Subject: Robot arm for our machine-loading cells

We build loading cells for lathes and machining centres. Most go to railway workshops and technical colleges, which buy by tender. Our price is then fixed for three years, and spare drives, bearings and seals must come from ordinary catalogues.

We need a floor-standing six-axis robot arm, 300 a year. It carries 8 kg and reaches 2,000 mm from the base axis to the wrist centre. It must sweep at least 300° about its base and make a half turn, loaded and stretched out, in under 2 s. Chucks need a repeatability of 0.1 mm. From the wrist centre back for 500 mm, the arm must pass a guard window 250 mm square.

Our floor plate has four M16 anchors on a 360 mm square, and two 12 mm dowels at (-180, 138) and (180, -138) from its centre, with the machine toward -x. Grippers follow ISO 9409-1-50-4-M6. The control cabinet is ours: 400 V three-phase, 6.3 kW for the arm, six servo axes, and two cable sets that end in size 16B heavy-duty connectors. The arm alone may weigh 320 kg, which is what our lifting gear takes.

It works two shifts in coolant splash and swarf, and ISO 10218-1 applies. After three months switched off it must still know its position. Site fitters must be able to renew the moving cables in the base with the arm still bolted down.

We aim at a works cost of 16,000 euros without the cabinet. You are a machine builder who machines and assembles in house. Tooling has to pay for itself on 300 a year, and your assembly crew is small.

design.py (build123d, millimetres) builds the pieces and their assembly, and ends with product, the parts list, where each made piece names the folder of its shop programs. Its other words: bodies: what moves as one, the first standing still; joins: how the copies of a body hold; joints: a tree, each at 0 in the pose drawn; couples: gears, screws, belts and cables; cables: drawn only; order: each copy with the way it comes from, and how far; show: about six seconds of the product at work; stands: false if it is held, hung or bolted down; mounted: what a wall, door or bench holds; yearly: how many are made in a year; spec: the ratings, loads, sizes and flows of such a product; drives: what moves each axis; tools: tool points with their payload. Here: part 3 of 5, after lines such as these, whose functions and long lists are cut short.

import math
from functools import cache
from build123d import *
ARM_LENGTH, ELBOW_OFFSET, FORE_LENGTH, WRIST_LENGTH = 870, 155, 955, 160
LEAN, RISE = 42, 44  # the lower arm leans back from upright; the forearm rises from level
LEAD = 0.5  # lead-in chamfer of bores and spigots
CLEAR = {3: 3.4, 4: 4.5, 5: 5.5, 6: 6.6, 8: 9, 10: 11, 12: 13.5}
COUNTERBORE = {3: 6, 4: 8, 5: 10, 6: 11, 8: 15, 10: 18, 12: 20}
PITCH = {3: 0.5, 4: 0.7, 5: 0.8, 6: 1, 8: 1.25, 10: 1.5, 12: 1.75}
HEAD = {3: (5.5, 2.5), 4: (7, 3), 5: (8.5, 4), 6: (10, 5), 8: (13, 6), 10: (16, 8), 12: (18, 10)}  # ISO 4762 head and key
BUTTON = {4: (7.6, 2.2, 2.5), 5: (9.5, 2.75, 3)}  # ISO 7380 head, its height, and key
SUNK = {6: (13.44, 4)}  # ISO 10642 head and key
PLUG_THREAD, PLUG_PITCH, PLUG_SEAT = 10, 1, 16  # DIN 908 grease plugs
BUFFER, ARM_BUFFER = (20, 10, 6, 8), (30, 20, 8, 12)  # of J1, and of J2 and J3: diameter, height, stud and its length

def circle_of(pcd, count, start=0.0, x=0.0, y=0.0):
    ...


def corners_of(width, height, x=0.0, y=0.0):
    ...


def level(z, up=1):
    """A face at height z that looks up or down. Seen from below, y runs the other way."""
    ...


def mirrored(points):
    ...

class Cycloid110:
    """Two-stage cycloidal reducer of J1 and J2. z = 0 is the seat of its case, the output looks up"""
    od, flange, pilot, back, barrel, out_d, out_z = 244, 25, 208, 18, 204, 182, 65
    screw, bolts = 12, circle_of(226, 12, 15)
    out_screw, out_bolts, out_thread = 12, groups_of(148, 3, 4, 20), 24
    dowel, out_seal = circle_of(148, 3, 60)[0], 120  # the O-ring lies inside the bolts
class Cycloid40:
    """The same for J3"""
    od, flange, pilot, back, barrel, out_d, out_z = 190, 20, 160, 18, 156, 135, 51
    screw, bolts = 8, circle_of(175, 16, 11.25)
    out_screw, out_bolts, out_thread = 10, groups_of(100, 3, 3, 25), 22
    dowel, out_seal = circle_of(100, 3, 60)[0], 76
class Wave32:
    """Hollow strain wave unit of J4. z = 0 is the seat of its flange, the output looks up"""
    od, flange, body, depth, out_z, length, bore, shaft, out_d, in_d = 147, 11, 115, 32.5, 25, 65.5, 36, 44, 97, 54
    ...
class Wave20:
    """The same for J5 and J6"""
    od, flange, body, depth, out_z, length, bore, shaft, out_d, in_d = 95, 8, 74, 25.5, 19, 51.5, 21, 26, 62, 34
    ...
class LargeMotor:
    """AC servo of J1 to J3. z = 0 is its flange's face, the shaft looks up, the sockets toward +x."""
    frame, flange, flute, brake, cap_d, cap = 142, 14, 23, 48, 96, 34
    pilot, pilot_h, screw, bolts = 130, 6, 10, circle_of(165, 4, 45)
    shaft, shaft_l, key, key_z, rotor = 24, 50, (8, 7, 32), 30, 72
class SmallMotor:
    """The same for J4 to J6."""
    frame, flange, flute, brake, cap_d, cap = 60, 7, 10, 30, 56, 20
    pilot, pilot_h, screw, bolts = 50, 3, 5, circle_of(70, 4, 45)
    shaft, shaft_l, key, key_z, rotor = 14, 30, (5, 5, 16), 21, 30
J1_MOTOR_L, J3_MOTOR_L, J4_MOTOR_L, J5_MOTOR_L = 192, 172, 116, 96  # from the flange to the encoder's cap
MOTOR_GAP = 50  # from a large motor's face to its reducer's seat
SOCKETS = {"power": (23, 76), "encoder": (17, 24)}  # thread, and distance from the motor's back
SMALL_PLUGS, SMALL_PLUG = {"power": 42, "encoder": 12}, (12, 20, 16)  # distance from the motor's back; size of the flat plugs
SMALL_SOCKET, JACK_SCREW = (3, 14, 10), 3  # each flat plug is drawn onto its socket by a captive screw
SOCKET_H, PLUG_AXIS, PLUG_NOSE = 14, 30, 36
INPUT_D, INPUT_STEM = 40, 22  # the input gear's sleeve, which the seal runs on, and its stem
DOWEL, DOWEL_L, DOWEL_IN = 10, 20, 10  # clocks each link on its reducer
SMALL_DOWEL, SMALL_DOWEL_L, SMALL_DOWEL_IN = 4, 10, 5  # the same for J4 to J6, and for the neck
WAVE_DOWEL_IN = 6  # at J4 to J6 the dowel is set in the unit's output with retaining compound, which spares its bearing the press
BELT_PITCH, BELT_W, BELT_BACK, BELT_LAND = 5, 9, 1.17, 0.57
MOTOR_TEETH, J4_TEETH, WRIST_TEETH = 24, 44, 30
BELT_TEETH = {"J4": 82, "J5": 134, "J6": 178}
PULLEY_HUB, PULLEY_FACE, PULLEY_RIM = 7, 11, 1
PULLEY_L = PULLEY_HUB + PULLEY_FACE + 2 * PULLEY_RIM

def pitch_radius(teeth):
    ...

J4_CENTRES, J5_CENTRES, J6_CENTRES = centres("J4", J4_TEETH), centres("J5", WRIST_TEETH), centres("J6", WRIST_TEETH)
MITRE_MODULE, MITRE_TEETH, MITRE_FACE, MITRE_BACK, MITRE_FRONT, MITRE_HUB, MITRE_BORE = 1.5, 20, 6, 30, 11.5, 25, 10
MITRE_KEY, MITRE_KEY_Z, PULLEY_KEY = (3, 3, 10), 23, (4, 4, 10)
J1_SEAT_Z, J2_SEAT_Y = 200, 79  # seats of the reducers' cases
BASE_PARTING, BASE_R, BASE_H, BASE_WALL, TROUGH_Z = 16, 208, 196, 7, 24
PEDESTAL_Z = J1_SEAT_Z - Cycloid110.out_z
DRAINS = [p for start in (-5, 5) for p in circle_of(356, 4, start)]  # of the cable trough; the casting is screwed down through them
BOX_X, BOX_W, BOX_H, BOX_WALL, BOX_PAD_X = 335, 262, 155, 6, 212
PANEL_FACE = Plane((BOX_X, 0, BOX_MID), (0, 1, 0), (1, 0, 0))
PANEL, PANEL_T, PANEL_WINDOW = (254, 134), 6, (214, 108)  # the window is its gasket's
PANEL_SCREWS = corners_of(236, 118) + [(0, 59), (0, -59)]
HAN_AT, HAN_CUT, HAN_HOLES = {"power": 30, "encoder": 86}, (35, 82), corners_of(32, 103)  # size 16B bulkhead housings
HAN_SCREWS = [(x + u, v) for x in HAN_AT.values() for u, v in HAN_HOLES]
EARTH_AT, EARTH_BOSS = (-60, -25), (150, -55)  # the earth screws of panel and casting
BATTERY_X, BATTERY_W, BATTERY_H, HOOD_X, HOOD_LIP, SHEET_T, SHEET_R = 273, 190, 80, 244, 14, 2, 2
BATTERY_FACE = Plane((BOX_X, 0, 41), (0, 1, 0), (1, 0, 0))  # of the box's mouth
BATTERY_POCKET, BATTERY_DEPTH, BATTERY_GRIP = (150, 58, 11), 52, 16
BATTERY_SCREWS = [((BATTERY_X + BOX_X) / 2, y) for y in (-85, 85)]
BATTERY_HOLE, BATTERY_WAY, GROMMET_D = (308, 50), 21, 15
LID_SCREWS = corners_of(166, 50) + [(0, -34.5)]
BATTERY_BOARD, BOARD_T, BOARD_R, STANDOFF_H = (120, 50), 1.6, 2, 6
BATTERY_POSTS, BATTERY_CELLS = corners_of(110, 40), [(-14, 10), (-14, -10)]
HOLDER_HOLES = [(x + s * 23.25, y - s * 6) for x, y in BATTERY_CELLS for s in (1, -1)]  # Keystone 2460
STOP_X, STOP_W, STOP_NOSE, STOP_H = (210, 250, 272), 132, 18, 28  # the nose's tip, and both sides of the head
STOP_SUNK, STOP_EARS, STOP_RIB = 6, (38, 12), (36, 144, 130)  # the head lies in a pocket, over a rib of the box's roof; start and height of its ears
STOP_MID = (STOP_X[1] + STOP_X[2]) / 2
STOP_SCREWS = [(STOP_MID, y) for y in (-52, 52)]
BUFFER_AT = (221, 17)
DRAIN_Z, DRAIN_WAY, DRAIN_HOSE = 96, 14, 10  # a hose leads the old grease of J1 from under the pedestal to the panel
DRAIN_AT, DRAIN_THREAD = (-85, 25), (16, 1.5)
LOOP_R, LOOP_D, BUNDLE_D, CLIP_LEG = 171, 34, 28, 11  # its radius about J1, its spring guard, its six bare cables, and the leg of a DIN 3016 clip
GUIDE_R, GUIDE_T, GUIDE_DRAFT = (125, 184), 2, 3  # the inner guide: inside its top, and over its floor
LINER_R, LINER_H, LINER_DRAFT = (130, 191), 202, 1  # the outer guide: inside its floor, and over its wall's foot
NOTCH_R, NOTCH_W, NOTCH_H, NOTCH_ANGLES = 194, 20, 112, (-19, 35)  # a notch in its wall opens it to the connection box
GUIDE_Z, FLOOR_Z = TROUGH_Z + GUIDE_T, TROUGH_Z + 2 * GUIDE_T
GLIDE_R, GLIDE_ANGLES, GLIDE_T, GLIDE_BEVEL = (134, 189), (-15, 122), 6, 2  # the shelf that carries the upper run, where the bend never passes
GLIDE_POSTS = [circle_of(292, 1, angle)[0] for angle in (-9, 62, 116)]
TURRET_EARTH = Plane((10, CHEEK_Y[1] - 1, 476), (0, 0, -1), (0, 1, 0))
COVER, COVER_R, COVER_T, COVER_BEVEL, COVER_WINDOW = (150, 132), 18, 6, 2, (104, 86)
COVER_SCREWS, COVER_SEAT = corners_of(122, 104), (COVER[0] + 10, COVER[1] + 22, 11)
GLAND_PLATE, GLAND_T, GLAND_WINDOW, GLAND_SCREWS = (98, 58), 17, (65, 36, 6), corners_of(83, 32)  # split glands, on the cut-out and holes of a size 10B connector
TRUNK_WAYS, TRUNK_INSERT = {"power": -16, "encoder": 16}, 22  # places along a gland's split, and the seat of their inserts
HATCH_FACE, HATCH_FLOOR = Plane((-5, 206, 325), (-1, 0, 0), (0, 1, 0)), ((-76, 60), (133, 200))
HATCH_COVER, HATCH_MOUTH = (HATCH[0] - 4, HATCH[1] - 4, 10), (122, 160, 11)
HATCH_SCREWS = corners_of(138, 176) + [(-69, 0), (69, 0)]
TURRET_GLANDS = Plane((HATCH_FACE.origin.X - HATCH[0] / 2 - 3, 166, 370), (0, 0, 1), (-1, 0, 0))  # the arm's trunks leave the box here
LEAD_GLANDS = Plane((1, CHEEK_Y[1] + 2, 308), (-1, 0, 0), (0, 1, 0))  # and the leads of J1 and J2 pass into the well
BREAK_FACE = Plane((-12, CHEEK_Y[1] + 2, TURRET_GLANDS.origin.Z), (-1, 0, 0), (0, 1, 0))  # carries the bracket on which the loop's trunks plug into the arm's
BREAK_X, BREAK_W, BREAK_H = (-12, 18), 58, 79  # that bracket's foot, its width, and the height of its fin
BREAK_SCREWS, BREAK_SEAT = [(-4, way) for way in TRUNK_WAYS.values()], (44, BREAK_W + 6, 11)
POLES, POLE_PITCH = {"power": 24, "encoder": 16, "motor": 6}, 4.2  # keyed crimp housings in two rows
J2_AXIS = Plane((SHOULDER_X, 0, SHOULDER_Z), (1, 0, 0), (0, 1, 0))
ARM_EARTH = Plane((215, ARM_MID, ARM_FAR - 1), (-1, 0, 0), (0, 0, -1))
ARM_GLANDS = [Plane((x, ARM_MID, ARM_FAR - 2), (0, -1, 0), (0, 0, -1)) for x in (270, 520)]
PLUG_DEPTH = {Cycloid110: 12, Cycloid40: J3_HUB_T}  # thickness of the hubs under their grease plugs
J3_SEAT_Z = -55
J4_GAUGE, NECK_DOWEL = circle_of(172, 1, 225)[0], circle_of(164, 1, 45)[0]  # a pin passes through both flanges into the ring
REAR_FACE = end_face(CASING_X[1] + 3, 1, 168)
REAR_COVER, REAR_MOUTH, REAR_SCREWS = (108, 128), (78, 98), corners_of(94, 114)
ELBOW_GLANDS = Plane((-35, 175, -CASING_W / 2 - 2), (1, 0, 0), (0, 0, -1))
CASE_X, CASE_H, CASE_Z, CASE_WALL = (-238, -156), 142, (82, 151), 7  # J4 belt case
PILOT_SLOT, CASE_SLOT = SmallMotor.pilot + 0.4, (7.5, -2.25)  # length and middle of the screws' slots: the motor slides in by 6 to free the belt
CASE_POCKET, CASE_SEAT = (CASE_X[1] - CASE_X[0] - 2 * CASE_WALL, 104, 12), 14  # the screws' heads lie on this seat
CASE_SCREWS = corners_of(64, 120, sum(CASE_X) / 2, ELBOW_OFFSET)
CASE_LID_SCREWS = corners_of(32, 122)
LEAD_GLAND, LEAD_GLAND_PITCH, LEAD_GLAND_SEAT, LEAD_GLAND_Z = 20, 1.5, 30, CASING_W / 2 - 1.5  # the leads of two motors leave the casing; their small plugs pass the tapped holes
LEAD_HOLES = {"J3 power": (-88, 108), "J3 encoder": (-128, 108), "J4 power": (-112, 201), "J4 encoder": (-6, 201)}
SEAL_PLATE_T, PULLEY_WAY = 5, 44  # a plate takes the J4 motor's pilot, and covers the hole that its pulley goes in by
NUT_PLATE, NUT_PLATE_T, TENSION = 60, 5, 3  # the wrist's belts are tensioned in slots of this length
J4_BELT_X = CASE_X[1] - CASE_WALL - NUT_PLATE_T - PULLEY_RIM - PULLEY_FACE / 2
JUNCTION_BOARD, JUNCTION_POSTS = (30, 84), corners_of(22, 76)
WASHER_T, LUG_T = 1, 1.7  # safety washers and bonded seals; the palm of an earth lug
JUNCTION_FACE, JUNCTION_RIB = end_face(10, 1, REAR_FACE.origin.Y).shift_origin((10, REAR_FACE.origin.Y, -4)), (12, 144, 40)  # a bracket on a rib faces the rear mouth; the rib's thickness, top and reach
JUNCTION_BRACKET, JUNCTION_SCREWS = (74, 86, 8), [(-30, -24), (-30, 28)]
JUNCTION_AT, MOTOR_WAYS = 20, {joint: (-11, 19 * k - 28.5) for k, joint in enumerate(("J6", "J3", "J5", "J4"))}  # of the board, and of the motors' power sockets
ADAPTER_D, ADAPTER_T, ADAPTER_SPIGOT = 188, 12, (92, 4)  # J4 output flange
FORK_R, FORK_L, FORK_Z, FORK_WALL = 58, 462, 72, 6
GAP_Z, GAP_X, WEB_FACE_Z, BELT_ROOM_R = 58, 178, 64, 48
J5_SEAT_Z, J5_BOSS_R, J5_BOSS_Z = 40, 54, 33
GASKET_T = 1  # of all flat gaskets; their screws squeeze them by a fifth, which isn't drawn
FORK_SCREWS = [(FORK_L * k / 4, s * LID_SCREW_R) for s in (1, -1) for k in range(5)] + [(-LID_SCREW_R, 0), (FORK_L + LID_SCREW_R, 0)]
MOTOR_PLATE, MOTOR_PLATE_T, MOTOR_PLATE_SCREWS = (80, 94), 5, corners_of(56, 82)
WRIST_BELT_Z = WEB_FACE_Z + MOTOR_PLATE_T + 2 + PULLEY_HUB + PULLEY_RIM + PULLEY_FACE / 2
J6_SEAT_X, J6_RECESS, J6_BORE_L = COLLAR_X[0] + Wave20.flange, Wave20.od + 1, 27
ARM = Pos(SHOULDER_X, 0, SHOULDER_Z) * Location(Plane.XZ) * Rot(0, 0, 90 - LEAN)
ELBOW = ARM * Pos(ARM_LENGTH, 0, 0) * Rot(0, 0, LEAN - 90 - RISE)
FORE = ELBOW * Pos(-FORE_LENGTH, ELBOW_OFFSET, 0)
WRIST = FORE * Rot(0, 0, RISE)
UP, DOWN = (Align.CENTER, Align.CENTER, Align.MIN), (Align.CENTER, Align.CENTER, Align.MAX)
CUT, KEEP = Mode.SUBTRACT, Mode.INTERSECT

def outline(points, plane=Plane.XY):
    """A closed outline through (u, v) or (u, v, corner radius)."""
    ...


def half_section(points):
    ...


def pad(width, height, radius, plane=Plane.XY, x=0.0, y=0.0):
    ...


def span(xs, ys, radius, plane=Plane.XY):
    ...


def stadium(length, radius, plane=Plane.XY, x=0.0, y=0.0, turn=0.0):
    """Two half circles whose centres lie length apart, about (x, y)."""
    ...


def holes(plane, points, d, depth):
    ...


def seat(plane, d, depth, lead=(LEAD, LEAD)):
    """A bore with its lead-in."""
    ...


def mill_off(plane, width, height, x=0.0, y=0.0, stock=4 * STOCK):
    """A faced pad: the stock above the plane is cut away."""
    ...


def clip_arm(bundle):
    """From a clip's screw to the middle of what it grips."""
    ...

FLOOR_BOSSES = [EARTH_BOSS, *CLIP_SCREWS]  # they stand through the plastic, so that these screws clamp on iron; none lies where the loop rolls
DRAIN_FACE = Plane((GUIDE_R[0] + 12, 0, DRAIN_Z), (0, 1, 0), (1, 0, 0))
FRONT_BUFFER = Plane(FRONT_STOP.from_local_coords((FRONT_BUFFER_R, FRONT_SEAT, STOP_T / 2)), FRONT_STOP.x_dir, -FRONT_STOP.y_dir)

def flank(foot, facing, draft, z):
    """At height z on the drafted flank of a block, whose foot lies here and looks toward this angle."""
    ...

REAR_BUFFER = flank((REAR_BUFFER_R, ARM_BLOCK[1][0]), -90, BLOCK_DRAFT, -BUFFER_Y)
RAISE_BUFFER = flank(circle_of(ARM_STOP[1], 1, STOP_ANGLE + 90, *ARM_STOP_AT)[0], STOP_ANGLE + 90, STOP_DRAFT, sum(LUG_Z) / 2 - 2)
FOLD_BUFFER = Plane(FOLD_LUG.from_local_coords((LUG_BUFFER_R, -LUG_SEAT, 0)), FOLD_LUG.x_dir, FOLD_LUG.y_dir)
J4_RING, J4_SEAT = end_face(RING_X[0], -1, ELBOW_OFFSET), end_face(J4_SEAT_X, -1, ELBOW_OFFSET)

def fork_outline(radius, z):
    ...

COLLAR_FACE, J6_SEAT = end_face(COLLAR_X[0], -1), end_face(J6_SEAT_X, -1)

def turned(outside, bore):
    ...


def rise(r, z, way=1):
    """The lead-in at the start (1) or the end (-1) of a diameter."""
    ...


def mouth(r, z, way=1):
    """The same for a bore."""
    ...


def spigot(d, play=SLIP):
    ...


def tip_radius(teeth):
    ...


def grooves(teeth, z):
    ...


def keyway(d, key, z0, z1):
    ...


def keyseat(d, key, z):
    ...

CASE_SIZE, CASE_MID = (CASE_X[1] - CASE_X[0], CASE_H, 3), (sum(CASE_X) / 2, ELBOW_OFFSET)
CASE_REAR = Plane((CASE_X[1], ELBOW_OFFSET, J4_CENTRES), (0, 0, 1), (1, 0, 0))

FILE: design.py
CASE_TOP = Plane((*CASE_MID, CASE_Z[1]))

def make_belt_case():
    """Covers the J4 belt and carries its motor, in slots. The belt is laid on, plucked and changed through its open top."""
    with BuildPart() as case:
        extrude(pad(*CASE_SIZE, level(CASE_Z[0]), *CASE_MID), CASE_Z[1] - CASE_Z[0])
        extrude(pad(*CASE_POCKET, level(CASE_Z[0]), *CASE_MID), CASE_Z[1] - CASE_Z[0], mode=CUT)
        holes(CASE_REAR, [(0, 0)], PULLEY_WAY, CASE_WALL + 1)
        for u, v in SmallMotor.bolts:
            extrude(stadium(CASE_SLOT[0], CLEAR[5] / 2, CASE_REAR, u + CASE_SLOT[1], v), -CASE_WALL - 1, mode=CUT)
        holes(level(CASE_Z[1]), CASE_SCREWS, COUNTERBORE[5], CASE_Z[1] - CASE_Z[0] - CASE_SEAT)
        holes(level(CASE_Z[0] + CASE_SEAT), CASE_SCREWS, CLEAR[5], CASE_SEAT)
        holes(CASE_TOP, CASE_LID_SCREWS, 4, 9)
    return case.part


STOP_HALF = [(STOP_X[0], STOP_NOSE / 2, 3), (STOP_X[1], STOP_NOSE / 2, 9), (STOP_X[1], STOP_W / 2, 7), (STOP_X[2], STOP_W / 2, 7)]
STOP_OUTLINE = STOP_HALF + mirrored(STOP_HALF)[::-1]
BUFFER_FACES = [Plane((BUFFER_AT[0], s * STOP_NOSE / 2, BUFFER_AT[1]), (1, 0, 0), (0, s, 0)) for s in (1, -1)]


def make_stop_block():
    """The hard stop of J1, 1 degree past the range. The drive's peak torque (11 kN here) leaves it as it is.
    At full speed and reach (600 J) its mild nose bends, at 35 to 45 kN over 15 mm, and stops the turret within 177 degrees; the block is then renewed."""
    with BuildPart() as block:
        extrude(outline(STOP_OUTLINE, level(-STOP_SUNK)), STOP_SUNK + STOP_H)
        with Locations((STOP_X[1], 0, LEAD)):
            Box(STOP_W, STOP_W, STOP_H, align=(Align.MAX, Align.CENTER, Align.MAX), mode=CUT)
        for side in (1, -1):
            mill_off(level(STOP_EARS[1]), STOP_W, STOP_W, STOP_MID, side * (STOP_EARS[0] + STOP_W / 2), STOP_H)
        holes(level(STOP_H), STOP_SCREWS, CLEAR[12], STOP_SUNK + STOP_H)
        holes(BUFFER_FACES[0], [(0, 0)], BUFFER[2], STOP_NOSE)
    return block.part


BATTERY_TOP, BATTERY_BEVEL, BATTERY_MID = BATTERY_H - SHEET_T, 1, (BATTERY_X + BOX_X) / 2
BATTERY_SIZE, BATTERY_RISE = (BATTERY_W, BATTERY_TOP - GASKET_T, 3), (BATTERY_TOP + GASKET_T) / 2 - BATTERY_FACE.origin.Z  # its outline, and that outline's middle on the mouth
BATTERY_WALL, LID_FACE = BATTERY_FACE.offset(-BATTERY_DEPTH), BATTERY_FACE.offset(GASKET_T + SHEET_T)


def make_battery_box():
    with BuildPart() as box:
        extrude(pad(*BATTERY_SIZE, BATTERY_FACE, 0, BATTERY_RISE), BATTERY_X - BOX_X)
        chamfer(box.edges().group_by(Axis.X)[-1], BATTERY_BEVEL)
        extrude(pad(*BATTERY_POCKET, BATTERY_FACE), -BATTERY_DEPTH, mode=CUT)
        holes(BATTERY_FACE, LID_SCREWS, 4, 9)
        holes(BATTERY_WALL, BATTERY_POSTS, 3, 7)
        holes(level(BATTERY_TOP), BATTERY_SCREWS, COUNTERBORE[5], BATTERY_TOP - BATTERY_GRIP)
        holes(level(BATTERY_GRIP), BATTERY_SCREWS, CLEAR[5], BATTERY_GRIP)
        holes(level(BATTERY_FACE.origin.Z), [BATTERY_HOLE], BATTERY_WAY, BATTERY_H)
    return box.part


# ================================================================ sheet pieces
def gasket(outside, window, screws, d):
    with BuildPart() as sheet:
        extrude(outside, GASKET_T)
        extrude(window, GASKET_T, mode=CUT)
        holes(level(GASKET_T), screws, CLEAR[d], GASKET_T)
    return sheet.part


def make_turret_cover():
    with BuildPart() as cover:
        extrude(pad(*COVER, COVER_R), COVER_T)
        chamfer(cover.edges().group_by(Axis.Z)[-1], COVER_BEVEL)
        holes(level(COVER_T), COVER_SCREWS, CLEAR[5], COVER_T)
    return cover.part


def make_panel_gasket():
    """Seals the connection box"""
    return gasket(pad(*PANEL, 6), pad(*PANEL_WINDOW, 4), PANEL_SCREWS, 5)


def make_elbow_gasket():
    """Lies under the elbow's cover"""
    return gasket(pad(*REAR_COVER, 5), pad(*REAR_MOUTH, 10), REAR_SCREWS, 5)


@cache
def make_gland_gasket():
    """Lies under each split gland, and goes over the plugs as they do through its window"""
    return gasket(pad(*GLAND_PLATE, 7), pad(*GLAND_WINDOW), GLAND_SCREWS, 5)


def make_box_gasket():
    """Lies under the battery box"""
    return gasket(span((BATTERY_X, BOX_X), (-BATTERY_W / 2, BATTERY_W / 2), 3), pad(BATTERY_WAY, BATTERY_WAY, 8, Plane.XY, *BATTERY_HOLE), BATTERY_SCREWS, 5)


def make_lid_gasket():
    """Seals the battery box's mouth"""
    width, height, radius = BATTERY_SIZE
    return gasket(pad(width - 2 * BATTERY_BEVEL, height - BATTERY_BEVEL - SHEET_R, radius, y=BATTERY_RISE + (BATTERY_BEVEL - SHEET_R) / 2), pad(*BATTERY_POCKET), LID_SCREWS, 4)


def make_belt_lid():
    """Closes the belt case"""
    with BuildPart() as lid:
        extrude(pad(*CASE_SIZE), SHEET_T)
        holes(level(SHEET_T), CASE_LID_SCREWS, CLEAR[4], SHEET_T)
    return lid.part


def make_belt_gasket():
    """Lies under that lid"""
    return gasket(pad(*CASE_SIZE), pad(*CASE_POCKET), CASE_LID_SCREWS, 4)


GUIDE_H, GUIDE_HOSE = BASE_H - GUIDE_Z, Plane(DRAIN_FACE.origin - (0, 0, GUIDE_Z), DRAIN_FACE.x_dir, DRAIN_FACE.z_dir)
BOSS_WAY = 20  # round the base's bosses


def guide_face(inset, height, reach):
    """The guide's upper face, or one that lies inset under it, as (radius, z) from the floor's edge to the top."""
    lean = math.tan(math.radians(GUIDE_DRAFT))
    foot = GUIDE_R[0] + GUIDE_T - inset + GUIDE_H * lean
    return [(reach, GUIDE_T - inset), (foot, GUIDE_T - inset, 4 + inset), (foot - height * lean, height)]


def floor_holes():
    holes(level(GUIDE_T), GLIDE_POSTS + DRAINS, CLEAR[6], GUIDE_T)
    holes(level(GUIDE_T), FLOOR_BOSSES, BOSS_WAY, GUIDE_T)


def make_loop_guide():
    """A slippery floor and inner wall for the loop of J1, which keep it off the raw casting and the reducer's bolts"""
    with BuildPart() as guide:
        revolve(half_section(guide_face(0, GUIDE_H, GUIDE_R[1]) + guide_face(GUIDE_T, GUIDE_H, GUIDE_R[1])[::-1]), Axis.Z)
        floor_holes()
        holes(GUIDE_HOSE, [(0, 0)], DRAIN_WAY, 20)
    return guide.part


def liner_face(inset, height, hole):
    """The liner's outer face, or one that lies inset in it, from the floor's hole to the top."""
    foot = LINER_R[1] - inset
    return [(hole, inset), (foot, inset, 6 - inset), (foot + (height - inset) * math.tan(math.radians(LINER_DRAFT)), height)]


def make_loop_liner():
    """The slippery outer wall that the loop springs against"""
    with BuildPart() as liner:
        revolve(half_section(liner_face(0, LINER_H, LINER_R[0]) + liner_face(GUIDE_T, LINER_H, LINER_R[0])[::-1]), Axis.Z)
        floor_holes()
        with BuildSketch():
            start, end = NOTCH_ANGLES
            SlotArc(Edge.make_circle(NOTCH_R, start_angle=start, end_angle=end), NOTCH_W)
        extrude(amount=NOTCH_H, mode=CUT)
    return liner.part


def glide_outline():
    (inner, outer), (start, end) = GLIDE_R, GLIDE_ANGLES
    with BuildSketch() as sector:
        Circle(outer)
        Circle(inner, mode=CUT)
        Polygon((0, 0), *(circle_of(4 * outer, 1, angle)[0] for angle in (start, (start + end) / 2, end)), align=None, mode=KEEP)
        for angle in GLIDE_ANGLES:
            fillet(sector.vertices().sort_by_distance((*circle_of(inner + outer, 1, angle)[0], 0))[:2], 8)
    return sector.sketch


def make_loop_shelf():
    """The loop's upper run glides on it, above the grease hose and the lower run"""
    with BuildPart() as shelf:
        extrude(glide_outline(), GLIDE_T)
        chamfer(shelf.edges().group_by(Axis.Z)[-1], GLIDE_BEVEL)
        with Locations(level(GLIDE_T)), Locations(*GLIDE_POSTS):
            CounterSinkHole(CLEAR[6] / 2, SUNK[6][0] / 2, counter_sink_angle=90)
    return shelf.part


def make_connector_panel():
    """Closes the connection box"""
    with BuildPart() as panel:
        extrude(pad(*PANEL, 6), PANEL_T)
        holes(level(PANEL_T), PANEL_SCREWS, CLEAR[5], PANEL_T)
        holes(level(PANEL_T), [EARTH_AT], 5, PANEL_T)
        holes(level(PANEL_T), [DRAIN_AT], DRAIN_THREAD[0], PANEL_T)
        for x in HAN_AT.values():
            extrude(pad(*HAN_CUT, 3, x=x), PANEL_T, mode=CUT)
        holes(level(PANEL_T), HAN_SCREWS, 4, PANEL_T)
    return panel.part


def make_hatch_cover():
    """Closes the turret's junction box"""
    with BuildPart() as cover:
        extrude(pad(*HATCH_COVER), PANEL_T)
        holes(level(PANEL_T), HATCH_SCREWS, CLEAR[5], PANEL_T)
    return cover.part


def make_hatch_gasket():
    """Lies under that cover"""
    return gasket(pad(*HATCH_COVER), pad(*HATCH_MOUTH), HATCH_SCREWS, 5)


def make_elbow_cover():
    """Closes the elbow's casing, and carries nothing"""
    with BuildPart() as cover:
        extrude(pad(*REAR_COVER, 5), PANEL_T)
        holes(level(PANEL_T), REAR_SCREWS, CLEAR[5], PANEL_T)
    return cover.part


def housing_size(kind):
    """Width and depth of a crimp socket's body."""
    return POLES[kind] / 2 * POLE_PITCH + 3.4, 12


def housing_hole(kind):
    """The cut-out that takes it with its two ears."""
    width, depth = housing_size(kind)
    return width + 5, depth + 0.2, 0.5


ELBOW_POSTS = [(JUNCTION_AT + u, v) for u, v in JUNCTION_POSTS]


def make_junction_bracket():
    """Holds the four power sockets and the junction board toward the elbow's mouth"""
    with BuildPart() as bracket:
        extrude(pad(*JUNCTION_BRACKET), SHEET_T)
        holes(level(SHEET_T), JUNCTION_SCREWS, CLEAR[5], SHEET_T)
        holes(level(SHEET_T), ELBOW_POSTS, CLEAR[3], SHEET_T)
        for at in MOTOR_WAYS.values():
            extrude(pad(*housing_hole("motor"), Plane.XY, *at), SHEET_T, mode=CUT)
    return bracket.part


BEND_R = SHEET_R + SHEET_T
BREAK_FIN = Plane((BREAK_X[1] - SHEET_T, 0, TURRET_GLANDS.origin.Y - BREAK_FACE.origin.Y), (0, 0, 1), (-1, 0, 0))


def make_plug_bracket():
    """Holds the sockets of the arm's two trunks in the turret's junction box"""
    (x0, x1), t = BREAK_X, SHEET_T
    with BuildPart() as bracket:
        extrude(half_section([(x0, 0), (x1, 0, BEND_R), (x1, BREAK_H), (x1 - t, BREAK_H), (x1 - t, t, SHEET_R), (x0, t)]), BREAK_W / 2, both=True)
        holes(level(t), BREAK_SCREWS, CLEAR[5], t)
        for lead, way in TRUNK_WAYS.items():
            extrude(pad(*housing_hole(lead), BREAK_FIN, 0, way), -t, mode=CUT)
    return bracket.part


def make_seal_plate():
    """Slides with the J4 motor outside the belt case, and keeps it shut"""
    with BuildPart() as plate:
        extrude(pad(SmallMotor.frame, SmallMotor.frame, 2), SEAL_PLATE_T)
        holes(level(SEAL_PLATE_T), [(0, 0)], PILOT_SLOT, SEAL_PLATE_T)
        holes(level(SEAL_PLATE_T), SmallMotor.bolts, CLEAR[5], SEAL_PLATE_T)
    return plate.part


def make_nut_plate():
    """Slides with the J4 motor inside the belt case, and covers its slots"""
    with BuildPart() as plate:
        extrude(pad(NUT_PLATE, NUT_PLATE + 6, 4, y=3), NUT_PLATE_T)
        holes(level(NUT_PLATE_T), [(0, 0)], 46, NUT_PLATE_T)
        holes(level(NUT_PLATE_T), SmallMotor.bolts, SmallMotor.screw, NUT_PLATE_T)
    return plate.part


@cache
def make_tension_plate():
    """Carries a wrist motor, and slides to tension its belt"""
    with BuildPart() as plate:
        extrude(pad(*MOTOR_PLATE, 5), MOTOR_PLATE_T)
        holes(level(MOTOR_PLATE_T), [(0, 0)], PILOT_SLOT, MOTOR_PLATE_T)
        holes(level(MOTOR_PLATE_T), SmallMotor.bolts, SmallMotor.screw, MOTOR_PLATE_T)
        for at in MOTOR_PLATE_SCREWS:
            extrude(stadium(TENSION, CLEAR[4] / 2, Plane.XY, *at), MOTOR_PLATE_T, mode=CUT)
    return plate.part


@cache
def make_cover_gasket():
    return gasket(fork_outline(FORK_R - 0.3, 0), fork_outline(BELT_ROOM_R, 0), FORK_SCREWS, 4)


def make_battery_lid():
    x0, x1, top, t = HOOD_X, LID_FACE.origin.X, BATTERY_H, SHEET_T
    with BuildPart() as lid:
        section = [(x0, top - HOOD_LIP), (x0, top, BEND_R), (x1, top, BEND_R), (x1, 0), (x1 - t, 0), (x1 - t, top - t, SHEET_R), (x0 + t, top - t, SHEET_R), (x0 + t, top - HOOD_LIP)]
        extrude(half_section(section), BATTERY_W / 2, both=True)
        holes(LID_FACE, LID_SCREWS, CLEAR[4], t)
    return lid.part


def bare_board(size, posts):
    with BuildPart() as board:
        extrude(pad(*size, BOARD_R), BOARD_T)
        holes(level(BOARD_T), posts, 3.2, BOARD_T)
    return board.part


def make_battery_board():
    """Joins two cells through diodes, so that one holds the encoders while the other is changed"""
    with BuildPart() as board:
        add(bare_board(BATTERY_BOARD, BATTERY_POSTS))
        holes(level(BOARD_T), HOLDER_HOLES, 2.65, BOARD_T)
    return board.part


def make_junction_board():
    """Shares the encoder trunk among J3 to J6"""
    return bare_board(JUNCTION_BOARD, JUNCTION_POSTS)


# ================================================================ bought drives: their windings, bearings and the reducers' teeth aren't drawn
def ring_groove(r, z, cord):
    """Groove of an O-ring in a pilot of radius r: the cord is squeezed by a fifth."""
    revolve(half_section(corners_of(1.6 * cord, cord + 0.7, r, z)), Axis.Z, mode=CUT)


def motor_outline(motor, z, fluted):
    half, cut = motor.frame / 2, motor.flute
    corner = [(half, half - cut, 1), (half - cut, half - cut, cut / 2.4), (half - cut, half, 1)] if fluted else [(half, half - cut / 2.4, 2), (half - cut / 2.4, half, 2)]
    return outline([(c * x - s * y, s * x + c * y, r) for c, s in ((1, 0), (0, 1), (-1, 0), (0, -1)) for x, y, r in corner], level(z))


def socket_plane(motor, length, lead):
    back = SOCKETS[lead][1] if motor is LargeMotor else SMALL_PLUGS[lead]
    return Plane((motor.frame / 2, 0, back - length), (0, 1, 0), (1, 0, 0))


def motor_socket(motor, length, lead):
    plane = socket_plane(motor, length, lead)
    if motor is LargeMotor:
        extrude(pad(SOCKETS[lead][0] + 5, SOCKETS[lead][0] + 5, 3, plane), 3)
        with Locations(plane):
            Cylinder(SOCKETS[lead][0] / 2, SOCKET_H, align=UP)
    else:
        extrude(pad(*SMALL_SOCKET[1:], 2, plane), SMALL_SOCKET[0])
        holes(plane.offset(SMALL_SOCKET[0]), [(0, 0)], JACK_SCREW, 8)


@cache
def make_motor_stator(motor, length):
    with BuildPart() as stator:
        extrude(motor_outline(motor, motor.brake - length, True), length - motor.brake)
        extrude(motor_outline(motor, -motor.flange, False), motor.flange)
        Cylinder(spigot(motor.pilot), motor.pilot_h, align=UP)
        chamfer(stator.edges().group_by(Axis.Z)[-1], LEAD)
        holes(level(0), motor.bolts, CLEAR[motor.screw], motor.flange)
        holes(level(-motor.flange - 6), [(0, 0)], motor.rotor + 1.5, length)
        holes(level(motor.pilot_h), [(0, 0)], motor.shaft + 1.1, 40)
        if motor is LargeMotor:
            ring_groove(motor.pilot / 2, 2.7, 2)
        motor_socket(motor, length, "power")
    return stator.part


@cache
def make_motor_rotor(motor, length):
    with BuildPart() as rotor:
        r, core, back, front = motor.shaft / 2, motor.rotor / 2, motor.brake - length + 2, -motor.flange - 8
        journal = [(r + 0.5, back), (core, back), (core, front), (r + 0.5, front), (r + 0.5, motor.pilot_h - 1), (r, motor.pilot_h - 1)]
        revolve(half_section([(0, -length - 8), (r - 2, -length - 8), (r - 2, back), *journal[1:], *rise(r, motor.shaft_l, -1), (0, motor.shaft_l)]), Axis.Z)
        keyseat(motor.shaft, motor.key, motor.key_z)
        if motor is LargeMotor:
            holes(level(motor.shaft_l), [(0, 0)], 8, 19)
    return rotor.part


@cache
def make_motor_brake(motor, length):
    with BuildPart() as brake:
        extrude(motor_outline(motor, -length, True), motor.brake)
        chamfer(brake.edges().group_by(Axis.Z)[0] + brake.edges().group_by(Axis.Z)[-1], 0.6)
        holes(level(motor.brake - length), [(0, 0)], motor.shaft - 3.9, motor.brake)
        motor_socket(motor, length, "encoder")
    return brake.part


@cache
def make_motor_encoder(motor, length):
    r, top = motor.cap_d / 2, -length - motor.cap
    with BuildPart() as encoder:
        if motor is LargeMotor:
            revolve(half_section([(0, -length), (r, -length), (r - 1, top + 7, 16), (12, top, 60), (0, top)]), Axis.Z)
        else:
            extrude(motor_outline(motor, top, True), motor.cap)
            chamfer(encoder.edges().group_by(Axis.Z)[0], 0.6)
        holes(level(-length), [(0, 0)], motor.shaft - 3, 9)
    return encoder.part


@cache
def make_motor_plug(lead):
    """Keyed angle plug. z runs along the socket, the cable leaves along +x."""
    d = SOCKETS[lead][0]
    with BuildPart() as plug:
        revolve(half_section([(d / 2, 4), (d / 2 + 2.5, 4), (d / 2 + 2.5, SOCKET_H + 2), (d / 2, SOCKET_H + 4), (d / 2, PLUG_AXIS + d / 2, d / 3), (0, PLUG_AXIS + d / 2), (0, SOCKET_H + 0.5), (d / 2, SOCKET_H + 0.5)]), Axis.Z)
        with Locations(Plane.YZ.shift_origin((0, 0, PLUG_AXIS))):
            Cylinder(d / 2 - 1.5, PLUG_NOSE, align=UP)
    return plug.part


@cache
def make_flat_plug():
    """Keyed plug of a small motor. z runs along the socket."""
    height, width, depth = SMALL_SOCKET
    with BuildPart() as plug:
        extrude(pad(*SMALL_PLUG[1:], 3), SMALL_PLUG[0])
        extrude(pad(width + 0.2, depth + 0.2, 2), height, mode=CUT)
        Cylinder(JACK_SCREW / 2, 2 * height)
    return plug.part


@cache
def make_cycloid_case(unit):
    with BuildPart() as case:
        end, bore = unit.out_z - 7, unit.out_d / 2 + 0.05
        outside = [*rise(spigot(unit.pilot), -unit.back), (spigot(unit.pilot), 0), (unit.od / 2, 0), *rise(unit.od / 2, unit.flange, -1), (unit.barrel / 2, unit.flange), *rise(unit.barrel / 2, end, -1)]
        revolve(turned(outside, [(bore, -unit.back), (bore, end)]), Axis.Z)
        ring_groove(unit.pilot / 2, -unit.back / 2, 3)
        holes(level(unit.flange), unit.bolts, CLEAR[unit.screw], unit.flange)
    return case.part


@cache
def make_cycloid_output(unit):
    with BuildPart() as output:
        r, sleeve, stem = spigot(unit.out_d), INPUT_D / 2 + 1, INPUT_STEM / 2 + 0.5
        revolve(turned([(r, 1 - unit.back), *rise(r, unit.out_z, -1)], [(sleeve, 1 - unit.back), (sleeve, 8), (stem, 8), (stem, unit.out_z)]), Axis.Z)
        revolve(half_section(corners_of(4, 4.8, unit.out_seal / 2, unit.out_z)), Axis.Z, mode=CUT)
        holes(level(unit.out_z), unit.out_bolts, unit.out_screw, unit.out_thread)
        holes(level(unit.out_z), [unit.dowel], DOWEL + 0.02, DOWEL_L - DOWEL_IN + 0.3)
    return output.part


def gear_end(unit):
    return unit.out_z - 15


@cache
def make_input_gear(unit):
    start, bore = LargeMotor.pilot_h + 1 - MOTOR_GAP, LargeMotor.shaft / 2 + 0.01
    with BuildPart() as gear:
        outside = [*rise(INPUT_D / 2, start), (INPUT_D / 2, 3), (INPUT_D / 2 - 1.5, 6), (INPUT_STEM / 2, 6), *rise(INPUT_STEM / 2, gear_end(unit), -1)]
        revolve(turned(outside, [*mouth(bore, start), (bore, 0), (CLEAR[8] / 2, 0), (CLEAR[8] / 2, gear_end(unit))]), Axis.Z)
        keyway(LargeMotor.shaft, LargeMotor.key, start, -2)
    return gear.part


@cache
def make_wave_housing(unit):
    with BuildPart() as housing:
        end, r = unit.out_z - 3, spigot(unit.body)
        outside = [*rise(r, -unit.depth), (r, 0), (unit.od / 2, 0), (unit.od / 2, unit.flange), (r, unit.flange), *rise(r, end, -1)]
        revolve(turned(outside, [(unit.shaft / 2 + 0.45, -unit.depth), (unit.shaft / 2 + 0.45, 2), (unit.out_d / 2 + 0.45, 2), (unit.out_d / 2 + 0.45, end)]), Axis.Z)
        holes(level(unit.flange), unit.bolts, unit.screw + 0.5, unit.flange)
    return housing.part


@cache
def make_wave_output(unit):
    with BuildPart() as output:
        revolve(turned([(spigot(unit.out_d), 2.3), *rise(spigot(unit.out_d), unit.out_z, -1)], [(unit.shaft / 2 + 0.45, z) for z in (2.3, unit.out_z)]), Axis.Z)
        holes(level(unit.out_z), unit.out_bolts, unit.out_screw, unit.out_thread)
        holes(level(unit.out_z), [unit.dowel], SMALL_DOWEL + 0.02, WAVE_DOWEL_IN)
    return output.part


@cache
def make_wave_input(unit):
    with BuildPart() as shaft:
        step, end = -unit.depth - 0.4, unit.out_z + 1
        revolve(turned([*rise(spigot(unit.in_d), unit.in_z), (spigot(unit.in_d), step), (unit.shaft / 2, step), *rise(unit.shaft / 2, end, -1)], [(unit.bore / 2, z) for z in (unit.in_z, end)]), Axis.Z)
        holes(level(unit.in_z, -1), unit.in_bolts, unit.in_screw, unit.in_thread)
    return shaft.part


SET_SCREW = Plane((0, SmallMotor.shaft / 2 + 6, PULLEY_HUB / 2), (1, 0, 0), (0, 1, 0))
MITRE_SET_SCREW = Plane((0, MITRE_BORE / 2 + 6, MITRE_BACK - 5), (1, 0, 0), (0, 1, 0))


@cache
def make_motor_pulley():
    tip, low, high = tip_radius(MOTOR_TEETH), PULLEY_HUB + PULLEY_RIM, PULLEY_L - PULLEY_RIM
    with BuildPart() as pulley:
        outside = [(14, 0), (14, PULLEY_HUB), (tip + 2.5, PULLEY_HUB), (tip + 2.5, low), (tip, low), (tip, high), (tip + 2.5, high), (tip + 2.5, PULLEY_L)]
        revolve(turned(outside, [(SmallMotor.shaft / 2 + 0.01, z) for z in (0, PULLEY_L)]), Axis.Z)
        extrude(grooves(MOTOR_TEETH, low), PULLEY_FACE, mode=CUT)
        keyway(SmallMotor.shaft, SmallMotor.key, 0, PULLEY_L)
        holes(SET_SCREW.offset(2), [(0, 0)], 4, 10)
    return pulley.part


def make_belt(teeth, belt, distance):
    """Round the driven pulley at the origin and the motor's pulley on +x."""
    r1, r2 = pitch_radius(teeth), pitch_radius(MOTOR_TEETH)
    a = math.asin((r1 - r2) / distance)
    wrap, run, half = r1 * (math.pi / 2 + a), distance * math.cos(a), BELT_TEETH[belt] * BELT_PITCH / 2

    def along(s, h):
        """The point s along the loop from the driven pulley's far side, h outside the pitch line."""
        side, s = (1, s) if 0 <= s <= half else (-1, -s if s < 0 else 2 * half - s)
        if s < wrap:
            return -(r1 + h) * math.cos(s / r1), side * (r1 + h) * math.sin(s / r1)
        if s < wrap + run:
            return (r1 + h) * math.sin(a) + (s - wrap) * math.cos(a), side * ((r1 + h) * math.cos(a) - (s - wrap) * math.sin(a))
        return distance + (r2 + h) * math.cos((half - s) / r2), side * (r2 + h) * math.sin((half - s) / r2)

    tooth = [(-1.6, 0), (-0.85, 1.9), (0.85, 1.9), (1.6, 0)]
    inside = [(*along(k * BELT_PITCH + u, -BELT_LAND - depth), -BELT_W / 2) for k in range(BELT_TEETH[belt]) for u, depth in tooth]
    top1, far2, top2, far1 = (along(s, BELT_BACK) for s in (wrap, half, wrap + run, 0))
    with BuildPart() as loop:
        with BuildLine(level(-BELT_W / 2)) as back:
            Line(top1, top2)
            ThreePointArc(top2, far2, *mirrored([top2]))
            Line(*mirrored([top2, top1]))
            ThreePointArc(*mirrored([top1]), far1, top1)
        extrude(Face(back.wire(), [Wire.make_polygon(inside)]), BELT_W, dir=(0, 0, 1), clean=False)
    return loop.part


@cache
def make_mitre_gear():
    """The apex of its cone is the origin."""
    m, cone = MITRE_MODULE, MITRE_MODULE * MITRE_TEETH / math.sqrt(2)
    base, angle, toe = cone * math.cos(math.radians(20)), math.radians(20), 1 - MITRE_FACE / cone

    def flank(r):  # the involute on the back cone
        roll = math.acos(min(base / r, 1))
        half = (math.pi * m / 2 - 0.08) / (2 * cone) + math.tan(angle) - angle - math.tan(roll) + roll
        return r * math.cos(half) - cone, r * math.sin(half)

    def spot(up, across, size):
        return Vector(cone + up, across * math.sqrt(2), cone - up) * (size / math.sqrt(2))

    side = [flank(cone + k * m) for k in (-1.5, -0.8, -0.4, 0, 0.5, 1)]
    tooth = Solid.make_loft([Wire.make_polygon([spot(*p, size) for p in side + mirrored(side)[::-1]]) for size in (toe, 1)], ruled=True)
    root = [(p.X, p.Z) for p in (spot(-1.25 * m, 0, toe - 0.01), spot(-1.25 * m, 0, 1.01))]
    with BuildPart() as gear:
        outside = [(root[0][0] - 0.2, MITRE_FRONT), *root[1:], (MITRE_HUB / 2, root[1][1] + root[1][0] - MITRE_HUB / 2), *rise(MITRE_HUB / 2, MITRE_BACK, -1)]
        revolve(turned(outside, [(MITRE_BORE / 2, MITRE_FRONT), *mouth(MITRE_BORE / 2, MITRE_BACK, -1)]), Axis.Z)
        with PolarLocations(0, MITRE_TEETH):
            add(tooth)
        keyway(MITRE_BORE, MITRE_KEY, MITRE_FRONT, MITRE_BACK)
        holes(MITRE_SET_SCREW.offset(2), [(0, 0)], 4, 10)
    return gear.part


# ================================================================ standard parts
def hexagon(across, plane):
    with BuildSketch(plane) as sketch:
        RegularPolygon(across / 2, 6, major_radius=False)
    return sketch.sketch


@cache
def make_screw(size):
    standard, d, length = size.split()[0], *map(int, size.split("M")[1].split("x"))
    shank = [(0, -length), (d / 2 - 0.6 * PITCH[d], -length), (d / 2, 0.6 * PITCH[d] - length), (d / 2, 0)]
    if standard == "ISO4762":
        (head, key), height = HEAD[d], d
        top = [(head / 2, 0), (head / 2, 0.9 * d), (head / 2 - 0.1 * d, d)]
    elif standard == "ISO10642":
        (head, key), height = SUNK[d], 0
        shank[-1], top = (d / 2, (d - head) / 2), [(head / 2, 0)]
    else:
        head, height, key = BUTTON[d]
        top = [(head / 2, 0), (head / 2, 0.15 * height), (0.38 * head, 0.65 * height), (0.22 * head, height)]
    with BuildPart() as screw:
        revolve(half_section([*shank, *top, (0, height)]), Axis.Z)
        extrude(hexagon(key, level(height)), -0.55 * (height or 0.7 * d), mode=CUT)
    return screw.part


@cache
def make_set_screw():
    with BuildPart() as screw:
        revolve(half_section([(0, -6), (1.25, -6), (2, -5.25), (2, 0), (0, 0)]), Axis.Z)
        extrude(hexagon(2, Plane.XY), -2.5, mode=CUT)
    return screw.part


@cache
def make_ring(bore, outside, width):
    with BuildPart() as ring:
        Cylinder(outside / 2, width, align=UP)
        holes(level(width), [(0, 0)], bore, width)
    return ring.part


@cache
def make_inner_ring(bore, outside, width):
    with BuildPart() as ring:
        land = (bore + 0.32 * (outside - bore)) / 2
        revolve(half_section([(bore / 2, 0, 0.5), (land, 0), (land, width), (bore / 2, width, 0.5)]), Axis.Z)
    return ring.part


@cache
def make_outer_ring(bore, outside, width):
    with BuildPart() as ring:
        land = (bore + 0.32 * (outside - bore)) / 2 + 0.3
        revolve(half_section([(land, 0), (outside / 2, 0, 0.5), (outside / 2, width, 0.5), (land, width)]), Axis.Z)
    return ring.part


@cache
def make_lip_seal(shaft, outside, width):
    """The air side lies on z = 0."""
    r, big = shaft / 2, outside / 2
    with BuildPart() as seal:
        revolve(half_section([(r + 1.5, 0), (big, 0), (big, width - 0.8), (big - 0.4, width), (big - 1.8, width), (big - 1.8, 1.8), (r + 3.2, 1.8), (r + 3, width - 1), (r + 0.8, width - 1), (r - 0.15, width - 2.2), (r + 1.5, 2.5)]), Axis.Z)
    return seal.part


@cache
def make_v_ring(shaft, height, body, width):
    """Drawn as fitted. Its back lies on z = 0, and its lip looks up."""
    r, tip = shaft / 2, shaft / 2 + height
    with BuildPart() as ring:
        revolve(half_section([(r, 0), (r + 5, 0), (r + 5, 3), (r + 2, 4.5), (tip, width - 0.8), (tip, width), (tip - 1, width), (r + 1, body), (r, body)]), Axis.Z)
    return ring.part


@cache
def make_o_ring(bore, cord):
    with BuildPart() as ring:
        Torus((bore + cord) / 2, cord / 2)
    return ring.part


@cache
def make_key(width, height, length):
    with BuildPart() as key:
        extrude(stadium(length - width, width / 2), height)
    return key.part


@cache
def make_dowel(d, length):
    with BuildPart() as pin:
        Cylinder(d / 2, length, align=UP)
        chamfer(pin.edges().filter_by(GeomType.CIRCLE), d / 10)
    return pin.part


@cache
def make_grease_plug():
    """DIN 908 with its copper ring."""
    with BuildPart() as plug:
        revolve(half_section([(0, -7), (PLUG_THREAD / 2, -7), (PLUG_THREAD / 2, 0), (7, 0), (7, 4), (0, 4)]), Axis.Z)
        extrude(hexagon(5, level(4)), -5, mode=CUT)
    return plug.part


@cache
def make_buffer(d, height, stud, length):
    with BuildPart() as buffer:
        revolve(half_section([(0, -length), (stud / 2, -length), (stud / 2, 0), (d / 2, 0), (d / 2, height, d / 10), (0, height)]), Axis.Z)
    return buffer.part


ELBOW_AXIS, ELBOW_NOSE = PEDESTAL_Z - PLUG_DEPTH[Cycloid110] - DRAIN_Z, 26
OUTLET_H, OUTLET_BACK = 12, 24


def make_drain_elbow():
    """Swivelling push-in elbow. z runs along its thread, the hose leaves along +x."""
    with BuildPart() as fitting:
        revolve(half_section([(0, -7), (PLUG_THREAD / 2, -7), (PLUG_THREAD / 2, 0), (6, 0), (6, ELBOW_AXIS + 8.5, 4), (0, ELBOW_AXIS + 8.5)]), Axis.Z)
        extrude(hexagon(13, Plane.XY), 14)
        with Locations(Plane.YZ.shift_origin((0, 0, ELBOW_AXIS))):
            Cylinder(8, ELBOW_NOSE, align=UP)
            Cylinder(DRAIN_HOSE / 2 + 0.1, ELBOW_NOSE, align=UP, mode=CUT)
        holes(level(ELBOW_AXIS), [(0, 0)], 6.5, ELBOW_AXIS + 7)
    return fitting.part


def make_drain_outlet():
    """Bulkhead fitting: it grips the hose behind the panel, and takes a grease plug in front."""
    with BuildPart() as fitting:
        r, hose = DRAIN_THREAD[0] / 2, DRAIN_HOSE / 2 + 0.1
        revolve(turned([(7, -OUTLET_BACK), (7, -8), (r, -8), (r, OUTLET_H)], [(hose, -OUTLET_BACK), (hose, -8), (3.5, -8), (3.5, 3), (PLUG_THREAD / 2, 3), (PLUG_THREAD / 2, OUTLET_H)]), Axis.Z)
        extrude(hexagon(19, Plane.XY), OUTLET_H)
        holes(level(OUTLET_H), [(0, 0)], PLUG_THREAD, OUTLET_H - 3)
        holes(level(3), [(0, 0)], 7, 3)
    return fitting.part


CABLE_D = {"power trunk": 14, "encoder trunk": 10, "large motor": 9, "small motor": 6, "encoder": 6, "tail": 6, "battery": 4, "earth": 4, "drain": DRAIN_HOSE, "spring guard": LOOP_D}
GLAND_H, GLAND_ENTRY = 27, 9


@cache
def make_gland(cable):
    """Its seal is drawn as one with it, closed on the cable"""
    d = LEAD_GLAND
    with BuildPart() as gland:
        revolve(turned([(d / 2, -GLAND_ENTRY), (d / 2, 10), (d / 2 + 2, 10), (d / 2 + 2, GLAND_H, 4)], [(cable / 2, z) for z in (-GLAND_ENTRY, GLAND_H)]), Axis.Z)
        for z, height in ((0, 6), (11, 9)):
            extrude(hexagon(d + 5, level(z)), height)
        holes(level(GLAND_H), [(0, 0)], cable, GLAND_H)
        seat(level(-GLAND_ENTRY, -1), d - 5, GLAND_ENTRY)
    return gland.part

def insert_section(outside, bore):
    """An insert has a waist, which a rib of its gland holds."""
    r = outside / 2
    return turned([(r, 0), (r, 6), (r - 1.2, 6), (r - 1.2, 11), (r, 11), (r, GLAND_T)], [(bore / 2, z) for z in (0, GLAND_T)])


@cache
def make_insert(outside, cable):
    """Slit, so that it goes on a cable that has its plugs; its gland squeezes its wall by a sixth. It is drawn without the slit"""
    with BuildPart() as insert:
        revolve(insert_section(outside + (outside - cable) / 5, cable), Axis.Z)
    return insert.part


@cache
def make_gland_half(insert, *ways):
    """Two alike latch together round their inserts, and squeeze them; the latches aren't drawn"""
    with BuildPart() as way:
        revolve(insert_section(insert, 0), Axis.Z)
    with BuildPart() as half:
        extrude(pad(*GLAND_PLATE, 7), GLAND_T)
        holes(level(GLAND_T), GLAND_SCREWS, CLEAR[5], GLAND_T)
        with Locations(*[(x, 0) for x in ways]):
            add(way.part, mode=CUT)
        split(bisect_by=Plane.XZ, keep=Keep.BOTTOM)
    return half.part


HOUSING_BACK, HOUSING_FRONT, PLUG_BACK, BARB = 12, 12, 22, 0.6


@cache
def make_crimp_socket(kind):
    """Its two ears snap through a sheet whose face is z = 0; its plug comes from +z. The contacts and keys aren't drawn"""
    width, depth = housing_size(kind)
    ear = [(width / 2, -10), (width / 2 + 2.4, -10), (width / 2 + 2.4, 0), (width / 2 + 2.5 + BARB, 0), (width / 2 + 2.1, 3), (width / 2 + 1.4, 3), (width / 2 + 1.4, -8.5), (width / 2, -8.5)]
    with BuildPart() as socket:
        extrude(half_section(ear), 2.5, both=True)
        mirror(about=Plane.YZ)
        extrude(pad(width, depth, 0.5, level(-HOUSING_BACK)), HOUSING_BACK + HOUSING_FRONT)
        extrude(pad(width, depth + 3, 0.5, level(-SHEET_T)), -1.5)
        extrude(pad(width - 2.2, depth - 2.2, 0.3, level(HOUSING_FRONT)), -10, mode=CUT)
        extrude(pad(4, 2 * BARB, 0.1, level(4.5), 0, depth / 2), 3, mode=CUT)
    return socket.part


@cache
def make_crimp_plug(kind):
    """In its socket's place. A thumb on its latch lets it go."""
    width, depth = housing_size(kind)
    side = depth / 2
    latch = [(side - 2, 18), (side + 1.2, 18), (side + 1.2, 5), (side + 0.1, 5), (side - BARB + 0.1, 6.8), (side - BARB + 0.1, 7.5), (side + 0.1, 7.5), (side + 0.1, 16.5), (side - 2, 16.5)]
    with BuildPart() as plug:
        extrude(pad(width - 2.4, depth - 2.4, 0.5, level(HOUSING_FRONT - 10)), PLUG_BACK - HOUSING_FRONT + 10)
        extrude(outline(latch, Plane.YZ), 1.7, both=True)
    return plug.part


@cache
def make_grommet(cable):
    r = GROMMET_D / 2
    with BuildPart() as grommet:
        revolve(turned([(r - 1, -9), (r + 0.15, -7), (r + 0.15, 0), (r + 2, 0), (r + 2, 2, 1)], [(cable / 2, z) for z in (-9, 2)]), Axis.Z)
    return grommet.part


def clip_axis(bundle):
    return bundle / 2 + 3


@cache
def make_p_clip(bundle):
    """Drawn closed. The screw stands at the origin; the bundle runs along y."""
    arm = clip_arm(bundle)
    with BuildPart() as clip:
        with Locations(Plane.XZ), Locations((-arm, clip_axis(bundle))):
            Cylinder(clip_axis(bundle) - 0.2, 15)
        extrude(outline([(-arm, -7.5), (7, -7.5, 5), (7, 7.5, 5), (-arm, 7.5)]), 2)
        with Locations(Plane.XZ), Locations((-arm, clip_axis(bundle))):
            Cylinder(bundle / 2, 15, mode=CUT)
        holes(level(2), [(0, 0)], 6.4, 2)
    return clip.part


HAN_BACK, LUG_END, LUG_AXIS, STANDOFF, NUT = 22, 15.75, 2.4, (3, 5.5, STANDOFF_H, 6), (3, 5.5, 2.4)


@cache
def make_base_socket():
    """Bulkhead housing of size 16B with its insert and the pins of its locking lever; the lever isn't drawn"""
    with BuildPart() as socket:
        extrude(pad(43, 113, 4), 5)
        extrude(pad(43, 93, 6), 28)
        extrude(pad(36, 84, 4, level(28)), -12, mode=CUT)
        extrude(pad(HAN_CUT[0] - 1, HAN_CUT[1] - 2, 3), -HAN_BACK)
        with Locations(Plane.XZ), Locations((0, 17)):
            Cylinder(4, 101)
            Cylinder(5, 84, mode=CUT)
        extrude(pad(30, 78, 3, level(5)), 17)
        holes(level(5), HAN_HOLES, CLEAR[4], 5)
    return socket.part


@cache
def make_ring_terminal():
    with BuildPart() as terminal:
        extrude(stadium(6, 4.25, x=3), LUG_T)
        with Locations(Plane.YZ.offset(LUG_END)), Locations((0, LUG_AXIS)):
            Cylinder(LUG_AXIS, 9, align=DOWN)
        holes(level(LUG_T), [(0, 0)], 5.3, LUG_T)
    return terminal.part


def standoff_threads(d, across, height, stud):
    """The neck under its stud, and the depth of its tapped hole."""
    return d / 4, min(stud + 2, height - 1.5)


@cache
def make_standoff(d, across, height, stud):
    (neck, depth), core = standoff_threads(d, across, height, stud), d / 2 - 0.65 * PITCH[d]
    with BuildPart() as standoff:
        Cylinder(0.59 * across, height, align=UP)
        chamfer(standoff.edges().filter_by(GeomType.CIRCLE), 0.08 * across)
        extrude(hexagon(across, Plane.XY.rotated((0, 0, 30))), height, mode=KEEP)
        holes(level(height), [(0, 0)], d, depth)
        revolve(half_section([(0, 0), (core, 0), (core, -neck), (d / 2, -neck), (d / 2, d / 10 - stud), (0.4 * d, -stud), (0, -stud)]), Axis.Z)
    return standoff.part


@cache
def make_nut(d, across, height):
    with BuildPart() as nut:
        Cylinder(0.59 * across, height, align=UP)
        chamfer(nut.edges().filter_by(GeomType.CIRCLE), 0.08 * across)
        extrude(hexagon(across, Plane.XY), height, mode=KEEP)
        holes(level(height), [(0, 0)], d, height)
    return nut.part


@cache
def make_cell():
    """AA lithium cell in its holder, drawn as one"""
    with BuildPart() as cell:
        extrude(pad(57, 17, 1), 13)
        extrude(pad(51, 18, 0.1, level(7)), 7, mode=CUT)
        with Locations(Plane.YZ), Locations((0, 8.5)):
            Cylinder(7.25, 51)
    return cell.part


# ================================================================ where everything sits
WORLD, FLIP, X, Y, Z = Pos(), Rot(180, 0, 0), (1, 0, 0), (0, 1, 0), (0, 0, 1)


def lift(z):
    return Pos(0, 0, z)


def spread(face, points):
    return [face * Pos(*p) for p in points]


LARGE, SMALL = ("J1", "J2", "J3"), ("J4", "J5", "J6")
REDUCERS = {"J1": Cycloid110, "J2": Cycloid110, "J3": Cycloid40, "J4": Wave32, "J5": Wave20, "J6": Wave20}
SEATS = {  # of the reducers; each output looks along z
    "J1": lift(J1_SEAT_Z) * FLIP, "J2": Location(J2_AXIS.offset(J2_SEAT_Y)), "J3": ELBOW * lift(J3_SEAT_Z) * FLIP,
    "J4": ELBOW * Location(J4_SEAT), "J5": FORE * lift(J5_SEAT_Z + Wave20.flange) * FLIP, "J6": WRIST * Location(J6_SEAT),
}
OUTPUTS = {**SEATS, "J2": ARM * lift(-J2_SEAT_Y) * FLIP, "J3": ARM * Pos(ARM_LENGTH, 0, J3_SEAT_Z) * FLIP, "J5": SEATS["J5"] * Rot(0, 0, -RISE)}
OUTPUT_FACES = {joint: OUTPUTS[joint] * lift(unit.out_z) for joint, unit in REDUCERS.items()}
SIDES = (FORE, FORE * FLIP)  # of the forearm: the J5 belt's, and the J6 belt's
CROSS, CARTRIDGE = SIDES[1], WRIST * FLIP
STUB = WRIST * Rot(0, -90, 0) * Rot(0, 0, 180 / MITRE_TEETH - RISE)
MOTORS = {  # the face of each flange; the shaft looks along z
    "J1": SEATS["J1"] * lift(-MOTOR_GAP) * Rot(0, 0, 180), "J2": SEATS["J2"] * lift(-MOTOR_GAP), "J3": SEATS["J3"] * lift(-MOTOR_GAP) * Rot(0, 0, -90),
    "J4": ELBOW * Location(Plane(CASE_REAR.origin, Y, (-1, 0, 0))) * lift(-SEAL_PLATE_T), "J5": SIDES[0] * Pos(J5_CENTRES, 0, WEB_FACE_Z), "J6": SIDES[1] * Pos(J6_CENTRES, 0, WEB_FACE_Z),
}
MOTOR_SIZES = {"J1": (LargeMotor, J1_MOTOR_L), "J2": (LargeMotor, J1_MOTOR_L), "J3": (LargeMotor, J3_MOTOR_L), "J4": (SmallMotor, J4_MOTOR_L), "J5": (SmallMotor, J5_MOTOR_L), "J6": (SmallMotor, J5_MOTOR_L)}
INPUTS = {**{joint: MOTORS[joint] * lift(MOTOR_GAP) for joint in LARGE}, "J4": SEATS["J4"] * Rot(0, 0, -90), "J5": SEATS["J5"], "J6": STUB * lift(-J6_SEAT_X)}
DRIVEN_PULLEYS = {joint: INPUTS[joint] * lift(REDUCERS[joint].in_z) * FLIP for joint in ("J4", "J5")}
PULLEY_MID = PULLEY_HUB + PULLEY_RIM + PULLEY_FACE / 2
BELT_PLANES = {"J4": CASE_X[1] + SEAL_PLATE_T - J4_BELT_X, "J5": WRIST_BELT_Z - WEB_FACE_Z, "J6": WRIST_BELT_Z - WEB_FACE_Z}  # from each motor's face
MOTOR_PULLEYS = {joint: MOTORS[joint] * lift(z - PULLEY_MID) for joint, z in BELT_PLANES.items()}  # hubs toward the motors, so that the set screws bear on full shaft
BELTS = {"J4": ELBOW * Location(Plane((J4_BELT_X, ELBOW_OFFSET, 0), Z, X)), "J5": SIDES[0] * lift(WRIST_BELT_Z), "J6": SIDES[1] * lift(WRIST_BELT_Z)}
PLUG_SWIVEL = {("J3", "power"): 238, ("J3", "encoder"): 200}
PLUGS = {(joint, lead): MOTORS[joint] * Location(socket_plane(*MOTOR_SIZES[joint], lead)) * Rot(0, 0, PLUG_SWIVEL.get((joint, lead), 0)) for joint in MOTORS for lead in SOCKETS}

BOX_TOP, PANEL_SEAT, REAR_SEAT, NOSE_SEAT = lift(BOX_H), Location(PANEL_FACE.offset(GASKET_T)), ELBOW * Location(REAR_FACE.offset(GASKET_T)), WRIST * Location(COLLAR_FACE)
SOCKET_SEATS = {lead: PANEL_SEAT * Pos(x, 0, PANEL_T) for lead, x in HAN_AT.items()}
EARTH_SEATS = [PANEL_SEAT * Pos(*EARTH_AT) * FLIP, Pos(*EARTH_BOSS, FLOOR_Z), Location(TURRET_EARTH), ARM * Location(ARM_EARTH)]
DRAIN_ELBOW, DRAIN_OUTLET = OUTPUT_FACES["J1"] * lift(PLUG_DEPTH[Cycloid110]), PANEL_SEAT * Pos(*DRAIN_AT, PANEL_T)
ARM_BUFFERS = [link * Location(face) for link, face in ((WORLD, FRONT_BUFFER), (ARM, REAR_BUFFER), (ARM, RAISE_BUFFER), (ELBOW, FOLD_BUFFER))]
SMALL_DOWELS = [*(OUTPUT_FACES[joint] * Pos(*REDUCERS[joint].dowel, -WAVE_DOWEL_IN) for joint in SMALL), OUTPUT_FACES["J4"] * Pos(*NECK_DOWEL, ADAPTER_T - SMALL_DOWEL_IN)]
BELT_LID = ELBOW * Location(CASE_TOP.offset(GASKET_T))
BATTERY_SEAT = BOX_TOP * Location(BATTERY_WALL) * lift(STANDOFF_H)
BRACKET_SEAT, HATCH_SEAT, PLUG_BRACKET = ELBOW * Location(JUNCTION_FACE), Location(HATCH_FACE.offset(GASKET_T)), Location(BREAK_FACE)
JUNCTION_SEAT = BRACKET_SEAT * Pos(JUNCTION_AT, 0, SHEET_T + STANDOFF_H) * Rot(0, 0, 180)
TRUNK_JOINTS = {lead: PLUG_BRACKET * Location(BREAK_FIN) * Pos(0, way) for lead, way in TRUNK_WAYS.items()}
MOTOR_JOINTS = {joint: BRACKET_SEAT * Pos(*at, SHEET_T) for joint, at in sorted(MOTOR_WAYS.items())}
GLAND_SEATS = [link * Location(face.offset(GASKET_T)) for link, face in zip((WORLD, ARM, ARM, ELBOW, WORLD), (TURRET_GLANDS, *ARM_GLANDS, ELBOW_GLANDS, LEAD_GLANDS))]  # four of the trunks, one of the leads
LEAD_SEATS = {lead: ELBOW * Pos(*at, LEAD_GLAND_Z) for lead, at in LEAD_HOLES.items()}
